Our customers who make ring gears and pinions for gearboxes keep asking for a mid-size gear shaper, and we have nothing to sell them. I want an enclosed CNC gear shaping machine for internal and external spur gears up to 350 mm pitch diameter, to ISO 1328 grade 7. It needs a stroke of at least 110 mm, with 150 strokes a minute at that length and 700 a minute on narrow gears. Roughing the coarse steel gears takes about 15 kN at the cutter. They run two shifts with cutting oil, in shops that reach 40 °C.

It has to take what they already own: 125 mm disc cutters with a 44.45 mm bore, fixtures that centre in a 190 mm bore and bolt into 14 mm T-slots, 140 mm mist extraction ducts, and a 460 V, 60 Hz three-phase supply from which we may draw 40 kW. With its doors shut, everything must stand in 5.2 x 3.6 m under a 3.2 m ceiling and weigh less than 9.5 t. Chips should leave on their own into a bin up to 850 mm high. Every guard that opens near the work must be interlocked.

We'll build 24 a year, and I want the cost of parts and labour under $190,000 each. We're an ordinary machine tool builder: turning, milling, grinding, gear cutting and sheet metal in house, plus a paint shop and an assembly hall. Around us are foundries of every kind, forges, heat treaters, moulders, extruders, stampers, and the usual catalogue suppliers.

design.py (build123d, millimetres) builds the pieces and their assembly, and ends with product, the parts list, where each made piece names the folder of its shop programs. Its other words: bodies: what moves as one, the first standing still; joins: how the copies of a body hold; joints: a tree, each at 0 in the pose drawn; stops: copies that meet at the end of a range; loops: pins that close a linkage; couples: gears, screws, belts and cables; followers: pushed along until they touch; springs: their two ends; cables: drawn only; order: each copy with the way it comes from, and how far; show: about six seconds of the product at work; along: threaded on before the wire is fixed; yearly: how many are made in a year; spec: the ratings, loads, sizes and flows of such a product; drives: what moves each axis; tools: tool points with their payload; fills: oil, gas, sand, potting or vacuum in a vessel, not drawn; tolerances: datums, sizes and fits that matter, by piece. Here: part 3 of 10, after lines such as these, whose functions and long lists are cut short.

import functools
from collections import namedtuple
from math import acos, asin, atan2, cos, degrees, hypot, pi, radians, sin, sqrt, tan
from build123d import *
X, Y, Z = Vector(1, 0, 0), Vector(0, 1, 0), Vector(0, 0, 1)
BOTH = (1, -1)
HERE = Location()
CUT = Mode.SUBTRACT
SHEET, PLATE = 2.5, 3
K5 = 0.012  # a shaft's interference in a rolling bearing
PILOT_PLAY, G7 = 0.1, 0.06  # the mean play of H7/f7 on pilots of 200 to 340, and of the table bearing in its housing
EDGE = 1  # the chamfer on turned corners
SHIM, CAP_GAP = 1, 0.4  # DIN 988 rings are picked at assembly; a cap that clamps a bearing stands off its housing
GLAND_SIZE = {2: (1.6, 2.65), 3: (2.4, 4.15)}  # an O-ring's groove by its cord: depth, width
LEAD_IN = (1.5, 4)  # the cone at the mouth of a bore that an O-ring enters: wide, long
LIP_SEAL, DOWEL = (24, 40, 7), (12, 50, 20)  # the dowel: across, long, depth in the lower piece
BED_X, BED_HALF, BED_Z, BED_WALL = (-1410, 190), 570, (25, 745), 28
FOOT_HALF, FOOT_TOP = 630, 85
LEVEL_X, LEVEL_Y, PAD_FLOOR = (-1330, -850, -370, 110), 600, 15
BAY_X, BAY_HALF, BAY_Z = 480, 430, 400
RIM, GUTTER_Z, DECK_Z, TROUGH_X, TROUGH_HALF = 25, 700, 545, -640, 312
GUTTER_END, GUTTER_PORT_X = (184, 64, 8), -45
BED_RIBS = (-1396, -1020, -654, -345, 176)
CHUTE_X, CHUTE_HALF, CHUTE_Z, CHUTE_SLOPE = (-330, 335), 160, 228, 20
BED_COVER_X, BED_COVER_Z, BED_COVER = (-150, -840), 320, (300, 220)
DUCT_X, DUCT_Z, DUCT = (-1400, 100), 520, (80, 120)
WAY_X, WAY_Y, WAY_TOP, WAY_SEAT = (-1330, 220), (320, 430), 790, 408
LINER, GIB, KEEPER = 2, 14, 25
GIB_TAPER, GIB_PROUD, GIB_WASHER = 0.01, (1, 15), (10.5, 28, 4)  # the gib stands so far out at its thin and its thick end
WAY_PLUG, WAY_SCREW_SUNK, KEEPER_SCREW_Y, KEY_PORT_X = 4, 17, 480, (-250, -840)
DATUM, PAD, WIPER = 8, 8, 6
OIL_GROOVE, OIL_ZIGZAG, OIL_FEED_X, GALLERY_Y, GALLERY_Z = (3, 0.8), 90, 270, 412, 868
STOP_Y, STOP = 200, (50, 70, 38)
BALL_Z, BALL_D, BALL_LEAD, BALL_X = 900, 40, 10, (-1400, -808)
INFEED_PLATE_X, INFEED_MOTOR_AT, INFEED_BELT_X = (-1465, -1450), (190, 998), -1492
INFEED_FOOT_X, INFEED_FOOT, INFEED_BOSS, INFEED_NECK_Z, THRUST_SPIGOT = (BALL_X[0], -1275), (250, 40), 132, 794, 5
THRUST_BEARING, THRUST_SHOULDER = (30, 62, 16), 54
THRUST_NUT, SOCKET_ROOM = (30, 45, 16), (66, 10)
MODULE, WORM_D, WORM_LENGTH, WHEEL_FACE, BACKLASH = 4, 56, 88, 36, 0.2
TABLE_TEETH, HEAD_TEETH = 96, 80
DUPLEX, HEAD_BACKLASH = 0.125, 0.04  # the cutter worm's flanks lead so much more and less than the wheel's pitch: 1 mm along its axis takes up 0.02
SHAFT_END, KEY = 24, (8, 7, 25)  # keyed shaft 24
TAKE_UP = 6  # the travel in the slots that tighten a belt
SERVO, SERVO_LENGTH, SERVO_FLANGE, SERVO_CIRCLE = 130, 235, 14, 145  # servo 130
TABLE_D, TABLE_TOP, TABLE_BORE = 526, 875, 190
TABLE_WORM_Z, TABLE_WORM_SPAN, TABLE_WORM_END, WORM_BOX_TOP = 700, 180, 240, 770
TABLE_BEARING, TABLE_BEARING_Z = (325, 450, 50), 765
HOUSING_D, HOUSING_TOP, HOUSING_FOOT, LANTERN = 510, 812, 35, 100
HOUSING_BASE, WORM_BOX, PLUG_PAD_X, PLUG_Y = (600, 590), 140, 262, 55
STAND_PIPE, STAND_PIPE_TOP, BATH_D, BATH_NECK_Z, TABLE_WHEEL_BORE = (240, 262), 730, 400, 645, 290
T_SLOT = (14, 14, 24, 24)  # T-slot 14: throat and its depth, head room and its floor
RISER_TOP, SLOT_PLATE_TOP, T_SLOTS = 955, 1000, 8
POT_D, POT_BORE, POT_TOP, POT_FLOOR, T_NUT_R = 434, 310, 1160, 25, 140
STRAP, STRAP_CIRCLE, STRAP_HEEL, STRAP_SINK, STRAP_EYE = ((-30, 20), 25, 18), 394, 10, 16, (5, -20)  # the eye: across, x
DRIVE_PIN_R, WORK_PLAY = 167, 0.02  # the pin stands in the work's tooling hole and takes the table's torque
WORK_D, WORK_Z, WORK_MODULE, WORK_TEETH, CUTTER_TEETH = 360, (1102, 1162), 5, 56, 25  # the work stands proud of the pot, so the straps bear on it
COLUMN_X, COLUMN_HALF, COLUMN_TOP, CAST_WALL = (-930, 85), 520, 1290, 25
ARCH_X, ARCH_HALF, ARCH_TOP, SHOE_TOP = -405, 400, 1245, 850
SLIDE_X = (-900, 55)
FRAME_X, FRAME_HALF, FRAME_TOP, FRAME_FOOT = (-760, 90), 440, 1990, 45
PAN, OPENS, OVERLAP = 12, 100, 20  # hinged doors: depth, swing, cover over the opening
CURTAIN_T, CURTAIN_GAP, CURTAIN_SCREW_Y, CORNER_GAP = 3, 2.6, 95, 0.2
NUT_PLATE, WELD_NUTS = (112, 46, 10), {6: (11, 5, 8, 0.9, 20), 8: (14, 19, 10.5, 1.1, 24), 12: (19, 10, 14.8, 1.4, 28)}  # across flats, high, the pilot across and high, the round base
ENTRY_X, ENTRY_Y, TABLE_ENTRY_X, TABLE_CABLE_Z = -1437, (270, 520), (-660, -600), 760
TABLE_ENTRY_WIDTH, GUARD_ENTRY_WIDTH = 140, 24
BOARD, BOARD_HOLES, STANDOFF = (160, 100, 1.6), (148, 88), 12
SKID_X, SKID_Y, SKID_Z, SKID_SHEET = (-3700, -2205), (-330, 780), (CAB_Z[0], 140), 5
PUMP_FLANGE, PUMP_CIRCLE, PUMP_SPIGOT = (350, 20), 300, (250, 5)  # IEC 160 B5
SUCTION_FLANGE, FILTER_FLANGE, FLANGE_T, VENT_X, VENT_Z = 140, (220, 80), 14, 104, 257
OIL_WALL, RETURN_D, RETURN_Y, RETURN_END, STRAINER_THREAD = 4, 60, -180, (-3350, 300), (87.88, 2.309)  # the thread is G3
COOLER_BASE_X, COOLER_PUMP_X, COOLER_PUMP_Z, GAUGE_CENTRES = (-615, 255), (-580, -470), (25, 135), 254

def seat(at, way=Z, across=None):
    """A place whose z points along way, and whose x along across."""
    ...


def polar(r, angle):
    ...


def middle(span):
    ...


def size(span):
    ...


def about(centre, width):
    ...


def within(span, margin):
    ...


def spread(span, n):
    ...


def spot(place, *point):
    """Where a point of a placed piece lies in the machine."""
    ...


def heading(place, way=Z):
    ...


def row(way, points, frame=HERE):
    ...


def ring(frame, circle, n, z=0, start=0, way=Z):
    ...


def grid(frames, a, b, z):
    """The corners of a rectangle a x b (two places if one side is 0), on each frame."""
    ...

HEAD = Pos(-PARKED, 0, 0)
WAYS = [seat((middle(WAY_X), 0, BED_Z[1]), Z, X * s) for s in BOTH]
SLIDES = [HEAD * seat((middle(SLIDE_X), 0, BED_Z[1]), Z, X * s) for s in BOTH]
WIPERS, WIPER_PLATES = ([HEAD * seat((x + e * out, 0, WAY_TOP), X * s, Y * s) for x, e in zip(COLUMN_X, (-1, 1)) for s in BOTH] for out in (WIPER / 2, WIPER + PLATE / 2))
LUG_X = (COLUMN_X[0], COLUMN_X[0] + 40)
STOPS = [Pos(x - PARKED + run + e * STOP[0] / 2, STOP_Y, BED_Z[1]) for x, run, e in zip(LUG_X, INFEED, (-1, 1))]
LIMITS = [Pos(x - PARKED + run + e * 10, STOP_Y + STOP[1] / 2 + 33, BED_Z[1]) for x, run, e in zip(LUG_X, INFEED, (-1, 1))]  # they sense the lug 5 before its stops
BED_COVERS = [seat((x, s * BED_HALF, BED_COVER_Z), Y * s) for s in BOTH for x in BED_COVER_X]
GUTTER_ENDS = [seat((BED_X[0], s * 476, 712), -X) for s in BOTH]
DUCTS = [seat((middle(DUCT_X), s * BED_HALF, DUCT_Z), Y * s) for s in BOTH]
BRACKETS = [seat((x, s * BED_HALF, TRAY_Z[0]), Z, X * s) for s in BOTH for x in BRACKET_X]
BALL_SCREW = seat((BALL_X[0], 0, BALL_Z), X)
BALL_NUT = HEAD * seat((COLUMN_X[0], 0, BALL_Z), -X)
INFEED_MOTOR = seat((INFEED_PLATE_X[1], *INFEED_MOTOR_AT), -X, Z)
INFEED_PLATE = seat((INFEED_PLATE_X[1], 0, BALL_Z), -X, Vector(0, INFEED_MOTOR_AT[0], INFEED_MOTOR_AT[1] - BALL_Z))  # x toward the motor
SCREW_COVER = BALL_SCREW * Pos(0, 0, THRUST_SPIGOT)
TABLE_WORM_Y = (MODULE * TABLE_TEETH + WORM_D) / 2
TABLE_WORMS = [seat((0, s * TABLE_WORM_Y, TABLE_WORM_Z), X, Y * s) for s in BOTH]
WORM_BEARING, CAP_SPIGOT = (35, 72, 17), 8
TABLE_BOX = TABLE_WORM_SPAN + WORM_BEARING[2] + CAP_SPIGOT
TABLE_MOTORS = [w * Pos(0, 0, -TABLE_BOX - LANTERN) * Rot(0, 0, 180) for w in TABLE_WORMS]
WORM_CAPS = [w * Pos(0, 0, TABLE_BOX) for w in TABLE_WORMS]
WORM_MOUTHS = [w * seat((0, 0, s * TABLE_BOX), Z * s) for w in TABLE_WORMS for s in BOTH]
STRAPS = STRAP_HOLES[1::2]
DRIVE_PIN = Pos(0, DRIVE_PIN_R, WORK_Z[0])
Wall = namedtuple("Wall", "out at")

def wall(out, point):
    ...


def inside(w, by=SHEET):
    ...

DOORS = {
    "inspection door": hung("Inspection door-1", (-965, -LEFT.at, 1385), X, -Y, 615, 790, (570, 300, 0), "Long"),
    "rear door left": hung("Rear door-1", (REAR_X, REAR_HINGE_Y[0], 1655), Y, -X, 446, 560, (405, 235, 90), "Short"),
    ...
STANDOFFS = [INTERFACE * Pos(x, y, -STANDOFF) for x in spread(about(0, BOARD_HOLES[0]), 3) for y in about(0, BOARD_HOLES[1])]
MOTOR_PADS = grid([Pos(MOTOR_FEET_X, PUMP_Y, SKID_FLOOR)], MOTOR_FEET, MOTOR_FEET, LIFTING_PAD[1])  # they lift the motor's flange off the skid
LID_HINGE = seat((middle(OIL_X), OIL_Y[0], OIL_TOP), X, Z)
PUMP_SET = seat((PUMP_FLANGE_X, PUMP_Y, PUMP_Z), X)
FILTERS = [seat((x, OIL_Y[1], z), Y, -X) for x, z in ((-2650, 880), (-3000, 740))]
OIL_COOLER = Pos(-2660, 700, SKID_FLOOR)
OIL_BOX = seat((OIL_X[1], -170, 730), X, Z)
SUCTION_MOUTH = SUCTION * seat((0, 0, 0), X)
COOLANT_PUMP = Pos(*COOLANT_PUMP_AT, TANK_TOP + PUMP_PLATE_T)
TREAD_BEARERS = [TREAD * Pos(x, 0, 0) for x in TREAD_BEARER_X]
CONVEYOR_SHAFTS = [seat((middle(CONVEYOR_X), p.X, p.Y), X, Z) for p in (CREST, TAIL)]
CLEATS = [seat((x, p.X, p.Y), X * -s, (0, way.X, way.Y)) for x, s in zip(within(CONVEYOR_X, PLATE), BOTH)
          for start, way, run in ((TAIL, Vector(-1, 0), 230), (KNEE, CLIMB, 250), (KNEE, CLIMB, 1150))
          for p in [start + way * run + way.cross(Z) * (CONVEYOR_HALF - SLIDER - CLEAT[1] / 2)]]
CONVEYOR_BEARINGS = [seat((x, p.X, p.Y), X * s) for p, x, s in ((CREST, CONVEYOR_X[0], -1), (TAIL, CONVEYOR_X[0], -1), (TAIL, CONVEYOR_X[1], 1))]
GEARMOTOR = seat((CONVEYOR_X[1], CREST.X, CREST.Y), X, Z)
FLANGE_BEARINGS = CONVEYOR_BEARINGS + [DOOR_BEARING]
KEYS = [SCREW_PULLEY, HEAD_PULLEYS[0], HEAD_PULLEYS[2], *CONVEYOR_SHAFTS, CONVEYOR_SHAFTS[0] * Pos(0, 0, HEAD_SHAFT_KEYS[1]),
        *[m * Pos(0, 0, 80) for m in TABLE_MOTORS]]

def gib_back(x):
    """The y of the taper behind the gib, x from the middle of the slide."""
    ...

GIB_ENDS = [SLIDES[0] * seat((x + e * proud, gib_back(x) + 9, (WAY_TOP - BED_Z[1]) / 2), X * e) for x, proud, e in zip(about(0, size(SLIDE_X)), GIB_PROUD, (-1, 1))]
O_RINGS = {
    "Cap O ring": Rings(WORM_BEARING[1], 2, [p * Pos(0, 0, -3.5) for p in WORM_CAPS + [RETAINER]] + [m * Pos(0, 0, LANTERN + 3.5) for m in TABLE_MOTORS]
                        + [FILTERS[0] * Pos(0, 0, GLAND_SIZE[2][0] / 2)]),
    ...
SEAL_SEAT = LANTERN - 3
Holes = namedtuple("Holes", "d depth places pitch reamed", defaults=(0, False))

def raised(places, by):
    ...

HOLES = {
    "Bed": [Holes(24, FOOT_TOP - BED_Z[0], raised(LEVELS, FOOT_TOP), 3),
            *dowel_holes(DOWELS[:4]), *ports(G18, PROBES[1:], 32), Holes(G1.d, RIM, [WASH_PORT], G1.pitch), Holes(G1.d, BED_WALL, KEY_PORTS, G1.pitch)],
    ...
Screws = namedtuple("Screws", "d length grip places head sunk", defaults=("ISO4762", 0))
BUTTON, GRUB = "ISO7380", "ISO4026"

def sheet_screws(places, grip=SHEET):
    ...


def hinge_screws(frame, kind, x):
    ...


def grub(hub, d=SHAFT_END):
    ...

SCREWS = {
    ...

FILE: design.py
    "Board screw": Screws(4, 10, BOARD[2], raised(STANDOFFS, STANDOFF + BOARD[2]), BUTTON),
    "Pump motor screw": Screws(12, 35, 20, raised(MOTOR_PADS, 20)),
    "Pump screw": Screws(16, 60, 16 + PUMP_FLANGE[1], ring(PUMP_SET, PUMP_CIRCLE, 4, 16, 45)),
    "Pump coupling grub": Screws(12, 16, 0, [PUMP_SET * seat((0, 21 + 16, 80), Y)], GRUB, 10),
    "Suction screw": Screws(8, 30, FLANGE_T + SKID_SHEET, grid([SUCTION_MOUTH], 110, 110, FLANGE_T)),
    "Filter screw": Screws(8, 30, FLANGE_T + OIL_WALL, grid(FILTERS, 190, 0, FLANGE_T)),
    "Cooler screw": Screws(8, 20, 5 + SKID_SHEET, row(Z, [(x, s * 35, 5) for x in within(COOLER_BASE_X, 15) for s in BOTH], OIL_COOLER)),
    "Oil box screw": Screws(8, 20, PLATE + SKID_SHEET, grid([OIL_BOX], 380, 200, PLATE)),
    "Coolant pump screw": Screws(8, 20, 12, ring(COOLANT_PUMP, 195, 4, 12, 45)),
    "Tread screw": Screws(6, 16, PLATE, grid(TREAD_BEARERS[::2], 0, 400, PLATE), BUTTON),
    "Conveyor bearing screw": Screws(10, 25, 11 + PLATE, grid(CONVEYOR_BEARINGS, 90, 0, 11)),
    "Gearmotor screw": Screws(6, 20, 8 + PLATE, grid([GEARMOTOR], 26, 112, 8)),
    "Insert grub": Screws(6, 10, 0, [f * seat((0, 20, 29), Y) for f in FLANGE_BEARINGS], GRUB),
    "Head sprocket grub": grub(CONVEYOR_SHAFTS[0] * Pos(0, 0, 10)),
    "Tail sprocket grub": grub(CONVEYOR_SHAFTS[1] * Pos(0, 0, 10)),
    **{f"{name} hinge screw": hinge_screws(d.frame, d.hinge, -21) for name, d in DOORS.items()},
    "Slider screw": sheet_screws(raised(CLEATS, PLATE), PLATE),
    "Lid hinge screw": hinge_screws(LID_HINGE, "Lid", 14.5),
}


# ================================================================ Features
def outline(plane, points):
    """A closed sketch through (u, v), or (u, v, radius) at a round corner."""
    with BuildSketch(plane) as sketch:
        Polygon(*[tuple(p)[:2] for p in points], align=None)
        for u, v, r in (p for p in points if isinstance(p, tuple) and len(p) == 3 and p[2]):
            fillet(sketch.vertices().sort_by_distance((u, v, 0))[0], r)
    return sketch.sketch


def across(axis, at):
    """The sketch plane square to an axis: (y, z) for X, (x, z) for Y, (x, y) for Z."""
    return Plane.YZ.offset(at) if axis is X else Plane.XZ.offset(-at) if axis is Y else Plane.XY.offset(at)


def prism(axis, span, points, mode=Mode.ADD, at=HERE):
    plane = Plane(at * across(axis, min(span)).location)
    extrude(outline(plane, points), abs(size(span)), dir=heading(at, axis), mode=mode)


def block(xs, ys, zs, mode=Mode.ADD, r=0, axis=Z, at=HERE):
    """A block between three pairs of sizes (one size is a width about 0); its edges along axis are rounded by r."""
    xs, ys, zs = (s if isinstance(s, tuple) else about(0, s) for s in (xs, ys, zs))
    us, vs, span = (ys, zs, xs) if axis is X else (xs, zs, ys) if axis is Y else (xs, ys, zs)
    prism(axis, span, [(us[0], vs[0], r), (us[1], vs[0], r), (us[1], vs[1], r), (us[0], vs[1], r)], mode, at)


def rod(d, span, *places, mode=Mode.ADD):
    """A cylinder along z of each place."""
    with Locations(*[p * Pos(0, 0, middle(span)) for p in places or [HERE]]):
        Cylinder(d / 2, abs(size(span)), mode=mode)


def bore(d, span, *places):
    rod(d, span, *places, mode=CUT)


def turned(profile, at=HERE, mode=Mode.ADD, arc=360):
    """A closed profile of (diameter, z), turned about z."""
    section = outline(Plane(at * Plane.XZ.location), [(p[0] / 2, *p[1:]) for p in profile])
    revolve(section, Axis(spot(at), heading(at)), arc, mode=mode)


def stepped(start, *steps, hole=0, at=HERE, mode=Mode.ADD, lead=0):
    """A shaft or bore from z = start through steps of (diameter, up to z); lead chamfers both ends."""
    profile, z = [], start
    for d, end in steps:
        profile += [(d, z), (d, end)]
        z = end
    if lead:
        first, last = profile[0][0], profile[-1][0]
        profile = [(first - 2 * lead, start), (first, start + lead), *profile[1:-1], (last, z - lead), (last - 2 * lead, z)]
    turned([(hole, start), *profile, (hole, z)], at, mode)


def lathed(start, outside, inside=0, edge=EDGE, at=HERE):
    """A turned piece from z = start; outside and inside are steps of (diameter, up to z), or inside is one bore. Its corners are chamfered."""
    def stairs(steps):
        return [Vector(d / 2, z) for (d, end), (_, begin) in zip(steps, [(0, start), *steps]) for z in (begin, end)]

    corners = stairs(outside) + stairs(inside if isinstance(inside, list) else [(inside, outside[-1][1])])[::-1]
    profile = []
    for k, p in enumerate(corners):
        back, on = corners[k - 1] - p, corners[(k + 1) % len(corners)] - p
        stands_out = p.X > 0 and on.cross(back).Z > 0 and min(back.length, on.length) > 2 * edge
        profile += [p + back.normalized() * edge, p + on.normalized() * edge] if stands_out else [p]
    turned([(2 * p.X, p.Y) for p in profile], at)


def groove(root, rim, span, at=HERE):
    stepped(span[0], (max(root, rim), span[1]), hole=min(root, rim), at=at, mode=CUT)


def ring_grooves(name, at, *numbers):
    rings = O_RINGS[name]
    depth, width = GLAND_SIZE[rings.cord]
    for k, place in enumerate(local(rings.places, at), 1):
        if k in numbers or not numbers:
            groove(rings.d - 2 * depth, rings.d + 1, about(spot(place).Z, width))


def lead_in(d, *mouths):
    for mouth in mouths:
        turned([(d - 2, 0), (d + 2 * LEAD_IN[0], 0), (d, -LEAD_IN[1]), (d - 2, -LEAD_IN[1])], mouth, CUT)


def cored(xs, ys, zs, r=15, mode=CUT):
    """A room in a casting, with every corner filleted."""
    with BuildPart(mode=Mode.PRIVATE) as room:
        block(xs, ys, zs)
        fillet(room.edges(), r)
    add(room.part, mode=mode)


def slots(width, span, places, length=TAKE_UP):
    """Slots along x of each place."""
    for place in places:
        with BuildSketch(Plane(place * Pos(0, 0, span[0]))) as slot:
            SlotCenterToCenter(length, width)
        extrude(slot.sketch, size(span), dir=heading(place), mode=CUT)


def channel(points, at=HERE):
    """An oil groove through points of (x, y), sunk along -z of the place at."""
    for a, b in zip(map(Vector, points), map(Vector, points[1:])):
        slots(OIL_GROOVE[0], (-OIL_GROOVE[1], 0), [at * seat((a + b) / 2, Z, b - a)], (b - a).length)


def hexagon(flats, span, mode=Mode.ADD, at=HERE):
    prism(Z, span, [polar(flats / sqrt(3), 60 * k) for k in range(6)], mode, at)


def tube(points, d, hole, r, mode=Mode.ADD):
    """A pipe through points, with bends of radius r."""
    with BuildLine() as path:
        FilletPolyline(*points, radius=r)
    with BuildSketch(Plane(points[0], z_dir=Vector(points[1]) - Vector(points[0]))) as section:
        Circle(d / 2)
        if hole:
            Circle(hole / 2, mode=CUT)
    sweep(section.sketch, path.wire(), mode=mode)


def local(places, at):
    return [at.inverse() * p for p in places]


# Many of the sets that span half a metre or more in sheet take coarse holes (ISO 273), all others medium ones.
COARSE = {**dict.fromkeys(("Left wall screw", "Right wall screw", "Front wall screw", "Corner screw", "Hood screw", "Wash pipe screw", "Tread screw",
                           "Chiller screw", "Door blank screw", *[name for name in SCREWS if "hinge" in name]), 7), "Exchanger screw": 10, "Duct screw": 10, "Tray screw": 10,
          **dict.fromkeys(("Display screw", "Operator panel screw", "Button plate screw"), 4.8)}
CLEARANCE = {4: 4.5, 5: 5.5, 6: 6.6, 8: 9, 10: 11, 12: 13.5, 16: 17.5, 20: 22}
COUNTERBORE = {4: 8, 5: 9.5, 6: 11, 8: 14, 10: 18, 12: 20, 16: 26}
PITCH = {4: 0.7, 5: 0.8, 6: 1, 8: 1.25, 10: 1.5, 12: 1.75, 16: 2, 20: 2.5}


def clearance_holes(*names):
    """The clearance holes and counterbores of these sets of screws."""
    return [hole for name in names for s in [SCREWS[name]] for hole in [Holes(COARSE.get(name, CLEARANCE[s.d]), s.grip + 0.4, raised(s.places, 0.2))]
            + ([Holes(COUNTERBORE[s.d], s.sunk, raised(s.places, s.sunk))] if s.sunk else [])]


def tapped_holes(*names):
    """Their tapped holes, two pitches deeper than the screws reach."""
    return [Holes(s.d, mouth + s.length + 2 * PITCH[s.d], raised(s.places, mouth), PITCH[s.d])
            for s in map(SCREWS.get, names) for mouth in [s.sunk if s.head == GRUB else 1 - s.grip]]


def pierce(holes, at=HERE):
    """Cuts holes in the piece that is placed at at."""
    for h in holes:
        bore(h.d, (-h.depth, 0), *local(h.places, at))
        if h.pitch:
            bore(round(h.d - h.pitch, 1), (-h.depth - 2 * h.pitch, 0), *local(h.places, at))


def drill_points(holes, at=HERE):
    """The cones that a 118 degree drill leaves at the ends of these blind holes."""
    with Locations(*raised(local(holes.places, at), -holes.depth - 0.15 * holes.d)):
        Cone(0, holes.d / 2, 0.3 * holes.d, mode=CUT)


def drill(*names, at=HERE):
    pierce(clearance_holes(*names), at)


def tap(*names, at=HERE):
    pierce(tapped_holes(*names), at)


def nut_holes(*names, at=HERE):
    """The holes in which the weld nuts of these sets are centred."""
    pierce([Holes(WELD_NUTS[s.d][2], s.grip + 0.4, raised(s.places, 0.2)) for s in map(SCREWS.get, names)], at)


def slot_for(name, way, at=HERE):
    """Slots along way in place of a set's clearance holes."""
    s = SCREWS[name]
    places = local([seat(spot(p), heading(p), way) for p in s.places], at)
    slots(CLEARANCE[s.d], (-s.grip, 0), places)
    if s.sunk:
        slots(COUNTERBORE[s.d], (0, s.sunk), places)


def corner(a, b, c):
    """Where three walls meet."""
    return (b.out.cross(c.out) * a.at + c.out.cross(a.out) * b.at + a.out.cross(b.out) * c.at) / a.out.dot(b.out.cross(c.out))


def panel(face, edges, t=SHEET):
    """A blank under the wall face. Each edge is a wall, or (wall, flange[, set-back of the flange's ends]), bent inward at a radius of t.

    Flanges that aren't set back close their corner, over a relief; the seam is welded."""
    edges = [(e, 0, 0) if isinstance(e, Wall) else (*e, 0)[:3] for e in edges]
    limits, bends = [], []
    for w, flange, _ in edges:
        angle = radians(face.out.get_angle(w.out))
        bends.append((angle, 2 * t * tan(angle / 2) if flange else 0))
        limits.append(inside(w, bends[-1][1] * sin(angle)))
    corners = [corner(face, limits[k - 1], limits[k]) for k in range(len(edges))]
    plane = Plane(corners[0], z_dir=face.out)
    extrude(outline(plane, [plane.to_local_coords(c) for c in corners]), t, dir=-face.out)
    for k, ((w, flange, back), (angle, bend)) in enumerate(zip(edges, bends)):
        if flange:
            run = corners[(k + 1) % len(edges)] - corners[k]
            out = (w.out - face.out * cos(angle)).normalized()
            tip, root = ((bend + leg * cos(angle), -leg * sin(angle)) for leg in (flange, bend))
            ends = [(t / 2, CORNER_GAP - t * tan(radians(w.out.get_angle(other.out) / 2))) if meets and not back + apart else (back, back)
                    for other, meets, apart in (edges[k - 1], edges[(k + 1) % len(edges)])]
            for flat, start, end in zip((False, True), *ends):
                section = Plane(corners[k] + run.normalized() * start, x_dir=out, z_dir=out.cross(face.out))
                extrude(outline(section, band([tip, root], t)) if flat else fold(section, angle, t), run.length - start - end, dir=run.normalized())


def fold(plane, angle, t):
    """The section of a bend that turns down from the origin."""
    with BuildSketch(plane) as section:
        with Locations((0, -2 * t)):
            Circle(2 * t)
            Circle(t, mode=CUT)
            Polygon((0, 0), *[polar(6 * t, 90 - degrees(angle) * share) for share in (1, 0.5, 0)], align=None, mode=Mode.INTERSECT)
    return section.sketch


def band(points, t):
    """The section of a bent strip that lies left of a line of (u, v), or (u, v, inside radius) where that isn't t."""
    line = [Vector(*tuple(p)[:2]) for p in points]
    ways = [(b - a).normalized() for a, b in zip(line, line[1:])]
    right, left = [], []
    for k, p in enumerate(line):
        a, b = ways[max(k - 1, 0)], ways[min(k, len(ways) - 1)]
        q = p + Z.cross(a + b) * (t / (1 + a.dot(b)))
        r = points[k][2] if isinstance(points[k], tuple) and len(points[k]) == 3 else t
        radii = (0, 0) if a is b else (r + t, r) if a.cross(b).Z > 0 else (r, r + t)
        right.append((p.X, p.Y, radii[0]))
        left.append((q.X, q.Y, radii[1]))
    return right + left[::-1]


def strip(axis, span, points, t=SHEET):
    prism(axis, span, band(points, t))


def pan(xs, ys, z, depth, t=SHEET, up=False):
    """A rectangular blank at height z with four flanges, which hang down unless up."""
    panel(wall(-Z if up else Z, z), [(wall(-X, xs[0]), depth), (wall(-Y, ys[0]), depth), (wall(X, xs[1]), depth), (wall(Y, ys[1]), depth)], t)

def involute(plane, module, teeth, radii, width):
    """One 20 degree tooth on +x between two radii, width wide on the pitch circle."""
    pitch = module * teeth / 2
    base = pitch * cos(radians(20))

    def roll(r):
        slope = sqrt(max(r, base) ** 2 - base ** 2) / base
        return slope - atan2(slope, 1)

    flank = [polar(r, degrees(width / 2 / pitch + roll(pitch) - roll(r))) for r in spread(radii, 5)]
    other = [(u, -v) for u, v in flank]
    with BuildSketch(plane) as sketch:
        with BuildLine():
            Spline(*flank)
            Line(flank[-1], other[-1])
            Spline(*other[::-1])
            Line(other[0], flank[0])
        make_face()
    return sketch.sketch


def worm_lead(side, duplex):
    """Of the upper (1) or lower flank of a worm's groove. A dual-lead thread thins toward +z, the end that goes in first."""
    return pi * MODULE + side * duplex


def worm_flank(side, duplex, r, turn):
    """Where that flank stands along the worm's axis."""
    return worm_lead(side, duplex) * turn + side * (pi * MODULE / 4 + (r - WORM_D / 2) * tan(radians(20)))


def wheel_flank(teeth, z, side, backlash, duplex):
    """The flank that a hob of the worm's form generates in the plane at z, from the root outward."""
    rise = worm_lead(-side, duplex) / (2 * pi)
    pitch, points = rise * teeth, []
    for reach in spread((sqrt((WORM_D / 2 + 1.25 * MODULE) ** 2 - z ** 2), WORM_D / 2 - 1.5 * MODULE), 5):
        r, x = hypot(reach, z), (MODULE * teeth + WORM_D) / 2 - reach
        along = worm_flank(-side, duplex, r, atan2(z, reach) / (2 * pi) + side / 2) + side * backlash / 2
        touch = (pitch - x) / (rise * z / r ** 2 + side * tan(radians(20)) * reach / r)
        points.append(Vector(x, touch).rotate(Axis.Z, degrees((along - touch) / pitch)))
    return points


def wheel_space(teeth, backlash, duplex):
    """A tooth space that wraps the worm, about z = 0."""
    with BuildPart() as space:
        for z in spread(about(0, WHEEL_FACE + 2), 9):
            left, right = (wheel_flank(teeth, z, side, backlash, duplex) for side in BOTH)
            with BuildSketch(across(Z, z)):
                with BuildLine():
                    Spline(*left)
                    Line(left[-1], right[-1])
                    Spline(*right[::-1])
                    Line(right[0], left[0])
                make_face()
        loft()
    return space.part


def wheel_rim(teeth, z, hole):
    """A worm wheel's blank, with its throat."""
    stepped(z - WHEEL_FACE / 2, (MODULE * (teeth + 3), z + WHEEL_FACE / 2), hole=hole)
    with Locations((0, 0, z)):
        Torus((MODULE * teeth + WORM_D) / 2, WORM_D / 2 - MODULE, mode=CUT)


def hob(teeth, z, backlash=BACKLASH, duplex=0):
    space = wheel_space(teeth, backlash, duplex)
    with Locations((0, 0, z)), PolarLocations(0, teeth):
        add(space, mode=CUT)


def keyseat(z, d=SHAFT_END, key=KEY, depth=4, at=HERE):
    slots(key[0], (-depth, 1), [at * seat((d / 2, 0, z), X, Z)], key[2] - key[0])


def keyed_bore(span, d=SHAFT_END, key=KEY, depth=3.3):
    """Keyed hub 24, unless another is given."""
    bore(d, span)
    block((0, d / 2 + depth), key[0], span, CUT)


def opening(*doors):
    """The hole behind each of these doors, and the tapped holes for its hinge."""
    for name in doors:
        d = DOORS[name]
        block((OVERLAP, d.width - OVERLAP), (-8, 1), d.height - 2 * OVERLAP, CUT, 10, Y, d.frame)
        tap(f"{name} hinge screw")


# ================================================================ Bed and infeed
def bed_plan(margin):
    rear, half = BED_X[0] + margin, BED_HALF - margin
    return [(rear, -half), (BED_X[1] - margin / 4, -half), (BAY_X - margin, -BAY_HALF + margin * 0.6),
            (BAY_X - margin, BAY_HALF - margin * 0.6), (BED_X[1] - margin / 4, half), (rear, half)]


def bed_casting():
    def chute(x):
        return CHUTE_Z + (CHUTE_X[1] - x) * tan(radians(CHUTE_SLOPE))

    rooms = [within(span, BED_WALL / 2) for span in zip(BED_RIBS, BED_RIBS[1:])]
    with BuildPart() as bed:
        block(BED_X, 2 * BED_HALF, BED_Z)
        block(BED_X, 2 * FOOT_HALF, (BED_Z[0], FOOT_TOP), r=25)
        prism(Z, (BAY_Z, BED_Z[1]), bed_plan(0))
        prism(Y, about(0, 2 * CHUTE_HALF + 30), [(x, chute(x) + h) for x, h in ((BED_X[1], -40), (CHUTE_X[1], -14), (CHUTE_X[1], 30), (BED_X[1], 30))])
        # The trough for the table, and the gutters beside the ways, drain into the front bay.
        block((TROUGH_X, BAY_X - RIM), 2 * TROUGH_HALF, (DECK_Z - PAD, BED_Z[1]), CUT, 20)
        block(*HOUSING_BASE, (DECK_Z - PAD, DECK_Z), r=60)
        bay = bed_plan(RIM)[1:5]
        prism(Z, (GUTTER_Z, BED_Z[1]), bay, CUT)
        for s in BOTH:
            block((BED_X[0], bay[0][0]), (s * WAY_SEAT, s * (BED_HALF - RIM)), (GUTTER_Z, BED_Z[1]), CUT)
            block((WAY_X[0], bay[0][0]), (s * TROUGH_HALF, s * WAY_Y[0]), (BED_Z[1], BED_Z[1] + DATUM))  # the way's datum edge
        block((CHUTE_X[1] + 20, BAY_X - RIM - 10), 400, (BAY_Z, DECK_Z), CUT, 30)
        bore(2 * CHUTE_HALF - 10, (DECK_Z - 50, DECK_Z))
        prism(Y, about(0, 2 * CHUTE_HALF), [(CHUTE_X[0], chute(CHUTE_X[0])), (CHUTE_X[1], CHUTE_Z), (CHUTE_X[1], DECK_Z - 45), (CHUTE_X[0], DECK_Z - 45)], CUT)
        # Cored rooms between the ribs, open below
        for k, room in enumerate(rooms):
            for s in BOTH:
                cored(room, (s * (TROUGH_HALF + BED_WALL), s * (BED_HALF - BED_WALL)), (0, GUTTER_Z - BED_WALL))
            if k < 3:
                cored(room, 2 * TROUGH_HALF, (0, (BED_Z[1] if k < 2 else DECK_Z) - 40))
        a, b = rooms[3]
        prism(Y, about(0, 2 * TROUGH_HALF), [(a, 0), (b, 0), (b, chute(b) - BED_WALL, 20), (a, chute(a) - BED_WALL, 20)], CUT)
        for s in BOTH:
            block((a, b), (s * (CHUTE_HALF + BED_WALL), s * TROUGH_HALF), (0, DECK_Z - 45), CUT)
            block((BED_X[1] + 10, BAY_X - 60), (s * 230, s * 420), (BAY_Z, DECK_Z - BED_WALL - PAD), CUT, 20)
            prism(Z, (BAY_Z, GUTTER_Z - BED_WALL), [(x, s * y, 15) for x, y in ((205, 340), (450, 340), (450, 412), (205, 530))], CUT)
        for cover in BED_COVERS:
            block(BED_COVER[0] - 50, BED_COVER[1] - 50, (-BED_WALL - 5, 0), CUT, 30, at=cover)
        bore(70, about(0, 2 * BED_HALF), *row(Y, [(x, 0, 170) for x in (-1200, 60)]))  # lifting bars
        block((BED_X[0], BED_X[0] + 45), (-BED_HALF, 70 - BED_HALF), (615, GUTTER_Z))  # a boss behind the gutter's drain
    return bed.part


BED_SCREWS = ("Way screw", "Stop screw", "Limit screw", "Bed cover screw", "Gutter end screw", "Duct screw", "Bracket screw", "Lube pump screw", "Lube valve screw",
              "Bed box screw", "Earth screw", "Infeed bracket screw", "Housing screw", "Drive cover screw", "Tray screw")


def make_bed():
    casting = bed_casting()
    with BuildPart() as bed:
        add(casting)
        pierce(HOLES["Bed"])
        tap(*BED_SCREWS)
    return bed.part


def make_levelling_pad():
    with BuildPart() as pad:
        turned([(0, 0), (110, 0), (110, 12), (60, 20), (25, 20), (25, PAD_FLOOR), (0, PAD_FLOOR)])
    return pad.part


def make_way():
    with BuildPart() as way:
        block(size(WAY_X), WAY_Y, (0, WAY_TOP - BED_Z[1]))
        drill("Way screw", at=WAYS[0])
    return way.part


def make_way_plug():
    with BuildPart() as cap:  # bonded in flush over each screw, so that no chips lie under the wipers
        stepped(-WAY_PLUG, (COUNTERBORE[12] - 0.1, 0), lead=0.3)
    return cap.part


def make_infeed_stop():
    with BuildPart() as stop:
        block(STOP[0], STOP[1], (0, STOP[2]))
        drill("Stop screw", at=STOPS[0])
    return stop.part


def make_bed_cover():
    with BuildPart() as cover:
        block(*BED_COVER, (0, PLATE), r=12)
        drill("Bed cover screw", at=BED_COVERS[0])
    return cover.part


def make_gutter_end():
    with BuildPart() as plate:
        block(*GUTTER_END[:2], (0, GUTTER_END[2]), r=5)
        pierce(HOLES["Gutter end"], GUTTER_ENDS[0])
        drill("Gutter end screw", at=GUTTER_ENDS[0])
    return plate.part


def make_cable_duct():
    with BuildPart() as duct:
        block(size(DUCT_X), DUCT[1], (0, DUCT[0]), r=2 * PLATE, axis=X)
        block(size(DUCT_X), DUCT[1] - 2 * PLATE, (PLATE, DUCT[0] - PLATE), CUT, PLATE, X)
        pierce(HOLES["Cable duct"], DUCTS[0])
        drill("Duct screw", at=DUCTS[0])
    return duct.part


def make_tray_bracket():
    with BuildPart() as bracket:
        strip(X, about(0, 50), [(100, 0), (0, 0), (0, -110)], 6)
        drill("Bracket screw", at=BRACKETS[0])
    return bracket.part


def make_bracket_gusset():
    with BuildPart() as gusset:
        prism(X, (17, 23), [(6, -16), (16, -6), (95, -6), (95, -16), (16, -105), (6, -105)])
    return gusset.part


INFEED_BOSS_X, INFEED_BOSS_Z, CAST_STOCK = (INFEED_PLATE_X[1], BALL_X[0] + THRUST_SPIGOT), about(BALL_Z, INFEED_BOSS + 4), 5


def infeed_bracket_casting():
    (back, face), (chin, top), foot = INFEED_BOSS_X, INFEED_BOSS_Z, (BED_Z[1] - CAST_STOCK, BED_Z[1] + INFEED_FOOT[1])
    with BuildPart() as bracket:  # parted at y = 0
        extrude(outline(Plane.XZ, [(INFEED_FOOT_X[0], foot[0]), (INFEED_FOOT_X[1], foot[0]), (INFEED_FOOT_X[1], foot[1], 8), (INFEED_FOOT_X[0], foot[1])]),
                INFEED_FOOT[0] / 2, both=True, taper=1.2)
        extrude(outline(Plane.XZ, [(BALL_X[0], foot[1] - 10), (-1300, foot[1] - 10), (-1350, chin - 14, 15), (face, chin - 6), (face, chin), (face + CAST_STOCK, chin),
                                   (face + CAST_STOCK, top), (back - CAST_STOCK, top), (back - CAST_STOCK, chin - 25), (back + 20, INFEED_NECK_Z, 15), (BALL_X[0], INFEED_NECK_Z, 4)]),
                INFEED_BOSS / 2, both=True, taper=1.2)
        fillet([e for e in bracket.edges(Select.NEW) if abs(e.center().Y) > INFEED_BOSS / 2 - 1 and e.length > INFEED_FOOT[1]], 4)
    return bracket.part


def make_infeed_motor_plate():
    span = (spot(INFEED_MOTOR) - spot(INFEED_PLATE)).length
    with BuildPart() as plate:
        block((-88, span + 82), 172, (0, size(INFEED_PLATE_X)), r=30)
        bore(50, (0, size(INFEED_PLATE_X)))
        bore(110, (0, size(INFEED_PLATE_X)), Pos(span, 0, 0))  # servo 130 input
        slot_for("Infeed plate screw", heading(INFEED_PLATE, X), INFEED_PLATE)
        tap("Infeed motor screw", at=INFEED_PLATE)
    return plate.part


def make_infeed_bracket():
    casting = infeed_bracket_casting()
    with BuildPart() as bracket:
        add(casting)
        split(bisect_by=across(Z, BED_Z[1]))
        split(bisect_by=across(X, INFEED_BOSS_X[0]))
        block((INFEED_BOSS_X[1], INFEED_FOOT_X[1]), INFEED_FOOT[0], within(INFEED_BOSS_Z, -1), CUT)
        stepped(-70, (SOCKET_ROOM[0], INFEED_BOSS_X[0] - BALL_X[0] + SOCKET_ROOM[1]), (THRUST_SHOULDER, -2 * THRUST_BEARING[2]),
                (THRUST_BEARING[1], THRUST_SPIGOT), at=BALL_SCREW, mode=CUT)  # housing seat 7206, a pair
        drill("Infeed bracket screw")
        pierce(HOLES["Infeed bracket"])
        tap("Thrust cap screw", "Infeed plate screw")
    return bracket.part


def make_screw_cover():
    with BuildPart() as cover:
        stepped(0, (116, (spot(BALL_NUT) - spot(SCREW_COVER)).length), hole=97)
    return cover.part


def make_limit_switch():
    with BuildPart() as switch:
        block(30, 60, (0, 36), r=3)
        rod(12, (15, 27), seat((0, 0, 18), -X))
        drill("Limit screw", at=LIMITS[0])
    return switch.part


def make_thrust_cap():
    with BuildPart() as cap:
        lathed(0, [(THRUST_BEARING[1] - 0.05, THRUST_SPIGOT + CAP_GAP), (96, 15)], 52, 0.5)
        drill("Thrust cap screw", at=BALL_SCREW)
    return cap.part


def make_ball_screw():
    end = INFEED_BELT_X - BALL_X[0]
    with BuildPart() as screw:
        stepped(end - 20, (SHAFT_END, -50), (30, 0), (BALL_D, size(BALL_X)), lead=1)
        keyseat(end)
    return screw.part


def make_ball_nut():
    with BuildPart() as nut:  # ball nut 40
        stepped(0, (93, 14), (63, 80), hole=BALL_D + 0.1)
        bore(4, (0, 8), Pos(0, -39, 0))  # its oil inlet
        drill("Ball nut screw", at=BALL_NUT)
    return nut.part


# ================================================================ Table
def table_housing_casting():
    floor = DECK_Z + HOUSING_FOOT
    with BuildPart() as housing:
        block(*HOUSING_BASE, (DECK_Z, floor), r=60)
        rod(HOUSING_D, (DECK_Z, HOUSING_TOP))
        for s in BOTH:
            block(2 * TABLE_BOX, about(s * TABLE_WORM_Y, WORM_BOX), about(TABLE_WORM_Z, WORM_BOX), r=12, axis=X)
        block((BATH_D / 2, PLUG_PAD_X), about(PLUG_Y, 44), (floor, WORM_BOX_TOP - 5))
        # The oil bath lies round a stand pipe, through which the chips fall.
        turned([(270, floor, 8), (450, floor, 8), (450, 620, 8), (BATH_D, BATH_NECK_Z), (270, BATH_NECK_Z)], mode=CUT)
    return housing.part


def make_table_housing():
    casting = table_housing_casting()
    with BuildPart() as housing:
        add(casting)
        stepped(DECK_Z, (STAND_PIPE[0], STAND_PIPE_TOP), (BATH_D, TABLE_BEARING_Z), (TABLE_BEARING[1] + G7, HOUSING_TOP), mode=CUT)
        groove(STAND_PIPE[1], BATH_D, (BATH_NECK_Z, STAND_PIPE_TOP))
        bore(WORM_BEARING[1], about(0, 2 * TABLE_BOX), *TABLE_WORMS)  # housing seat 7207
        lead_in(WORM_BEARING[1], *WORM_MOUTHS)
        pierce(HOLES["Table housing"])
        drill("Housing screw")
        tap("Table bearing screw", "Table cap screw", "Table motor screw", "Apron screw")
    return housing.part


def make_table_spindle():
    top = TABLE_BEARING_Z + TABLE_BEARING[2] - 1
    with BuildPart() as spindle:
        lathed(TABLE_WORM_Z - 6, [(TABLE_WHEEL_BORE - PILOT_PLAY, TABLE_WORM_Z + WHEEL_FACE / 2), (362, TABLE_BEARING_Z), (TABLE_BEARING[0], top)],
               [(STAND_PIPE[1] + 4, STAND_PIPE_TOP + 5), (STAND_PIPE[0], top)])
        tap("Table wheel screw", "Table screw")
    return spindle.part


def make_table_wheel():
    with BuildPart() as wheel:
        wheel_rim(TABLE_TEETH, TABLE_WORM_Z, TABLE_WHEEL_BORE)
        drill("Table wheel screw")
        hob(TABLE_TEETH, TABLE_WORM_Z)
    return wheel.part


@functools.cache
def worm_groove():
    """One turn of the right-hand groove."""
    lead, pitch = pi * MODULE, WORM_D / 2
    flank = [(pitch + h, lead / 4 + h * tan(radians(20))) for h in (-1.25 * MODULE, MODULE + 1)]
    with BuildPart() as groove:
        with BuildLine() as path:
            Helix(lead, lead, pitch)
        sweep(outline(Plane.XZ, flank + [(r, -z) for r, z in flank[::-1]]), path.line, is_frenet=True)
    return groove.part


def duplex_groove(turn):
    """One turn of the dual-lead groove."""
    radii = (WORM_D / 2 - 1.25 * MODULE, WORM_D / 2 + MODULE + 1)
    with BuildPart() as groove:
        loft([outline(Plane(Rot(0, 0, 360 * t) * Plane.XZ.location), [(r, worm_flank(side, DUPLEX, r, t)) for side in BOTH for r in radii[::side]])
              for t in spread((turn, turn + 1), 25)])
    return groove.part


WORM_TURNS = range(-4, 4)


def worm(span, end, grooves, far_fit=K5):
    """A single-start worm between two bearing seats 7207, with its drive end toward -z."""
    seat_d, seat_ends, neck = WORM_BEARING[0] + K5, within(span, -WORM_BEARING[2]), WORM_D - 3 * MODULE
    stepped(-end, (SHAFT_END, seat_ends[0]), (seat_d, span[0]), (neck, -WORM_LENGTH / 2), (WORM_D + 2 * MODULE, WORM_LENGTH / 2),
            (neck, span[1]), (WORM_BEARING[0] + far_fit, seat_ends[1]), at=Rot(0, 0, 70), lead=1)
    for turn in grooves:
        add(turn, mode=CUT)


def make_table_worm():
    grooves = [Pos(0, 0, k * pi * MODULE) * worm_groove() for k in WORM_TURNS]
    with BuildPart() as shaft:
        worm(about(0, 2 * TABLE_WORM_SPAN), TABLE_WORM_END, grooves)
        keyseat(0, at=TABLE_WORMS[0].inverse() * KEYS[6])
    return shaft.part


def make_worm_cap():
    with BuildPart() as cap:
        lathed(SHIM - CAP_SPIGOT, [(WORM_BEARING[1] - 0.05, 0), (100, 10)], [(62, -2), (0, 10)])
        ring_grooves("Cap O ring", WORM_CAPS[0], 1)
        drill("Table cap screw", at=WORM_CAPS[0])
    return cap.part


LANTERN_WINDOW = (36, (25, 92), 10)


def make_motor_lantern():
    end = LANTERN + CAP_SPIGOT
    with BuildPart() as lantern:  # servo 130 input
        lathed(0, [(172, LANTERN), (WORM_BEARING[1] - 0.05, end)], [(110, 7), (60, SEAL_SEAT - 2.5), (34, SEAL_SEAT), (LIP_SEAL[1], end - 2.5), (62, end)])
        block(SERVO, SERVO, (0, end), Mode.INTERSECT)
        block((0, SERVO), *LANTERN_WINDOW[:2], CUT, LANTERN_WINDOW[2], X)  # the key reaches the coupling here
        ring_grooves("Cap O ring", TABLE_MOTORS[0], 4)
        drill("Table motor screw", at=TABLE_MOTORS[0])
    return lantern.part


def make_table():
    under, pilot = TABLE_BEARING_Z + TABLE_BEARING[2], STAND_PIPE[0] - PILOT_PLAY
    with BuildPart() as table:  # bore 190 for 115, with a recess 235 x 25
        turned([(TABLE_BORE, TABLE_TOP - 115), (pilot, TABLE_TOP - 115), (pilot, under), (370, under), (370, under + 3), (HOUSING_D + 3, under + 3),
                (HOUSING_D + 3, 800), (TABLE_D, 800), (TABLE_D, TABLE_TOP - 2), (TABLE_D - 4, TABLE_TOP), (235, TABLE_TOP), (235, TABLE_TOP - 25), (TABLE_BORE, TABLE_TOP - 25)])
        drill("Table screw")
        tap("Slot plate screw")
    return table.part


def make_table_seal():
    with BuildPart() as seal:
        seated = HOUSING_D - 2  # drawn stretched on; free, its bore is 3% under the seat
        turned([(seated, 780), (TABLE_D, 780), (TABLE_D, 788), (HOUSING_D + 8, 792), (TABLE_D - 2, 801), (TABLE_D - 7, 801), (HOUSING_D, 792), (seated, 792)])
    return seal.part


def make_table_riser():
    with BuildPart() as riser:
        lathed(TABLE_TOP - 10, [(234.95, TABLE_TOP), (TABLE_D, RISER_TOP)], TABLE_BORE + 20)
        drill("Slot plate screw")
    return riser.part


def t_section(throat, step, room, floor, top):
    half = [(throat / 2, top), (throat / 2, step), (room / 2, step), (room / 2, floor)]
    return half + [(-y, z) for y, z in half[::-1]]


def make_slot_plate():
    throat, step, room, floor = T_SLOT
    with BuildPart() as plate:
        lathed(RISER_TOP - 6, [(TABLE_BORE + 19.95, RISER_TOP), (TABLE_D, SLOT_PLATE_TOP)], TABLE_BORE)
        for k in range(T_SLOTS // 2):
            prism(X, about(0, TABLE_D + 2), t_section(throat, -step, room, -floor, 1), CUT, Pos(0, 0, SLOT_PLATE_TOP) * Rot(0, 0, 360 * k / T_SLOTS))
        drill("Slot plate screw")
    return plate.part


def make_t_nut():
    with BuildPart() as nut:  # T-nut 14
        block(22, 22, (-22, -14))
        block(22, 13.6, (-14, -6))
        bore(12, (-22, -6))
    return nut.part


def make_fixture_pot():
    floor = SLOT_PLATE_TOP + POT_FLOOR
    with BuildPart() as pot:
        turned([(170, SLOT_PLATE_TOP - 6), (TABLE_BORE - 0.05, SLOT_PLATE_TOP - 6), (TABLE_BORE - 0.05, SLOT_PLATE_TOP), (POT_D, SLOT_PLATE_TOP), (POT_D, POT_TOP - 2),
                (POT_D - 4, POT_TOP), (WORK_D + 3, POT_TOP), (WORK_D, POT_TOP - 4), (WORK_D, WORK_Z[0]), (POT_BORE, WORK_Z[0]), (POT_BORE, floor), (170, floor)])
        groove(POT_D - 12, POT_D, about(POT_TOP - 15, 10))
        pierce(HOLES["Fixture pot"])
        drill("Fixture screw")
    return pot.part


def make_clamp_strap():
    span, width, height = STRAP
    with BuildPart() as strap:  # its heel stands on the rim; 35 kN in the screw press the toe onto the work with 13 kN
        block(span, width, (0, height), r=1)
        block((span[0], span[1] - STRAP_HEEL), width, (0, WORK_Z[1] - POT_TOP), CUT)
        drill("Strap screw", at=STRAPS[0])
        turned([(0, height), (STRAP_SINK, height), (0, height - STRAP_SINK / 2)], mode=CUT)
        pierce(HOLES["Clamp strap"], STRAPS[0])
    return strap.part


def gear_tooth(teeth, radii, width, span):
    with BuildPart() as tooth:
        extrude(involute(across(Z, span[0]), WORK_MODULE, teeth, radii, width), size(span), dir=Z)
    return tooth.part


def make_ring_gear():
    pitch = WORK_MODULE * WORK_TEETH / 2
    space = gear_tooth(WORK_TEETH, (pitch - 1.2 * WORK_MODULE, pitch + 1.35 * WORK_MODULE), pi * WORK_MODULE / 2 + 0.5, WORK_Z)
    with BuildPart() as gear:
        stepped(WORK_Z[0], (WORK_D - WORK_PLAY, WORK_Z[1]), hole=2 * (pitch - 0.9 * WORK_MODULE), lead=1)  # the pot's ground bore centres it
        with PolarLocations(0, WORK_TEETH):
            add(space, mode=CUT)
        bore(DOWEL[0] + 0.1, (0, DOWEL[1] - DOWEL[2] + 3), DRIVE_PIN)
    return gear.part


def make_table_apron():
    with BuildPart() as apron:
        panel(wall(Z, WORM_BOX_TOP + SHEET), [wall(-X, -275), wall(-Y, -308), (wall((1, -1, 0), (250, -308, 0)), 35, 3), (wall(X, 350), 35, 3),
                                              (wall((1, 1, 0), (250, 308, 0)), 35, 3), wall(Y, 308)])
        bore(HOUSING_D + 2, about(WORM_BOX_TOP, 10))
        drill("Apron screw")
    return apron.part


def make_table_drive_cover():
    with BuildPart() as cover:
        strip(Y, about(0, 616), [(TROUGH_X - 50, BED_Z[1]), (TROUGH_X, BED_Z[1]), (TROUGH_X + 29, WORM_BOX_TOP + 4), (-268, WORM_BOX_TOP + 4)])
        block((TROUGH_X - 60, TABLE_ENTRY_X[1]), TABLE_ENTRY_WIDTH + 1.5, about(BED_Z[1], 80), CUT)
        drill("Drive cover screw")
    return cover.part


# ================================================================ Column and head frame
def column_casting():
    sole, front, half = WAY_TOP + LINER, COLUMN_X[1] + 1, COLUMN_HALF - CAST_WALL
    back = COLUMN_X[0] + CAST_WALL

    def arch(half, back, r):
        return [(front, -half), (front, half), (back, half, r), (back, -half, r)]

    with BuildPart() as room:  # behind the arch, between the two ribs that stand over the ways
        cored((back, ARCH_X + 110), 2 * ARCH_HALF, (sole + CAST_WALL, ARCH_TOP), mode=Mode.ADD)
        prism(Z, (sole, ARCH_TOP), arch(ARCH_HALF + CAST_WALL, ARCH_X - CAST_WALL, 200 + CAST_WALL), CUT)
    with BuildPart() as column:
        block(COLUMN_X, 2 * COLUMN_HALF, (sole, COLUMN_TOP), r=30)
        fillet(column.edges().group_by(Axis.Z)[-1], 10)
        block(LUG_X, about(STOP_Y, STOP[1]), (BED_Z[1] + 10, sole))
        prism(Z, (SHOE_TOP, ARCH_TOP), arch(ARCH_HALF, ARCH_X, 200), CUT)
        prism(Z, (sole, SHOE_TOP), arch(WAY_Y[0], ARCH_X, 200), CUT)
        prism(Z, (ARCH_TOP, COLUMN_TOP), arch(135, -135, 120), CUT)
        add(room.part, mode=CUT)
        # The left lip is the lined reference face, and the right one backs the taper gib.
        block(SLIDE_X, (-COLUMN_HALF, -WAY_Y[1] - LINER), (BED_Z[1], sole))
        prism(Z, (BED_Z[1], sole), [(x, gib_back(x - middle(SLIDE_X))) for x in SLIDE_X] + [(x, COLUMN_HALF) for x in SLIDE_X[::-1]])
        for s in BOTH:
            cored((back + 5, COLUMN_X[1] - 30), (s * (ARCH_HALF + CAST_WALL), s * half), (sole + CAST_WALL, ARCH_TOP))
            block((COLUMN_X[0], back), (s * 105, s * 330), (890, 1160), CUT, 30, X)
            for x in (-760, -500):
                block(about(x, 170), (s * ARCH_HALF, s * (ARCH_HALF + CAST_WALL)), (930, 1160), CUT, 50, Y)  # core holes in the rib
    return column.part


COLUMN_SCREWS = ("Keeper screw", "Rear gib screw", "Front gib screw", "Wiper screw", "Frame screw", "Ball nut screw", "Pipe clamp screw", "Distributor screw")


def make_column():
    casting = column_casting()
    with BuildPart() as column:
        add(casting)
        bore(BALL_D + 10, (-CAST_WALL, 0), *local([BALL_NUT], HEAD))
        pierce(HOLES["Column"], HEAD)
        tap(*COLUMN_SCREWS, at=HEAD)
    return column.part


# Oil zigzags under each liner, and runs over its edge into the grooves of the gib and the side liner.
LINER_GROOVES = [[(OIL_ZIGZAG * k, GALLERY_Y if k % 2 else 2 * middle(WAY_Y) - GALLERY_Y) for k in range(-5, 6)],
                 *[[(s * OIL_ZIGZAG, GALLERY_Y), (s * OIL_ZIGZAG, WAY_Y[1])] for s in BOTH]]
GIB_GROOVES = [[(-5 * OIL_ZIGZAG, 25), (5 * OIL_ZIGZAG, 25)], *[[(s * OIL_ZIGZAG, 25), (s * OIL_ZIGZAG, WAY_TOP - BED_Z[1])] for s in BOTH]]


def make_way_liner():
    with BuildPart() as liner:
        block(size(SLIDE_X), WAY_Y, (0, LINER))
        for points in LINER_GROOVES:
            channel(points, Pos(0, 0, OIL_GROOVE[1]))
        bore(6, (0, LINER), *[Pos(s * OIL_FEED_X, GALLERY_Y, 0) for s in BOTH])
    return liner.part


def make_gib():
    face, ends = WAY_Y[1] + 0.03, [spot(p).X for p in local(GIB_ENDS, SLIDES[0])]
    with BuildPart() as gib:  # a screw at each end sets it along its taper
        prism(Z, (0, WAY_TOP + LINER - 0.1 - BED_Z[1]), [(x, face) for x in ends] + [(x, gib_back(x)) for x in ends[::-1]])
        for points in GIB_GROOVES:
            channel(points, across(Y, face).location)
    return gib.part


def make_side_liner():
    with BuildPart() as liner:
        block(size(SLIDE_X), (WAY_Y[1], WAY_Y[1] + LINER), (0, WAY_TOP - BED_Z[1]))
        for points in GIB_GROOVES:
            channel(points, across(Y, WAY_Y[1]).location)
    return liner.part


def make_gib_washer():
    with BuildPart() as washer:
        stepped(0, GIB_WASHER[1:], hole=GIB_WASHER[0])
    return washer.part


def make_keeper():
    with BuildPart() as keeper:
        block(size(SLIDE_X), (WAY_SEAT + 2, COLUMN_HALF), (-KEEPER, 0))
        block(size(SLIDE_X), (WAY_SEAT, WAY_Y[1] + 2), (-0.04, 0), CUT)  # running play under the way
        drill("Keeper screw", at=SLIDES[0])
    return keeper.part


def wiper_outline(gap):
    return [(WAY_Y[0], gap), (WAY_Y[1] + gap, gap), (WAY_Y[1] + gap, -40), (488, -40), (488, 58, 8), (WAY_Y[0], 58, 8)]


def make_wiper_plate():
    with BuildPart() as plate:
        prism(Z, about(0, PLATE), wiper_outline(2))
        drill("Wiper screw", at=WIPER_PLATES[0])
    return plate.part


def make_way_wiper():
    with BuildPart() as wiper:  # its lip presses on the way
        prism(Z, about(0, WIPER), wiper_outline(-0.3))
        drill("Wiper screw", at=WIPERS[0])
    return wiper.part


FOOT_POCKETS, CAM_BORE = ((-45, FRAME_X[1] + 30), (FRAME_X[0] - 30, -620)), 92
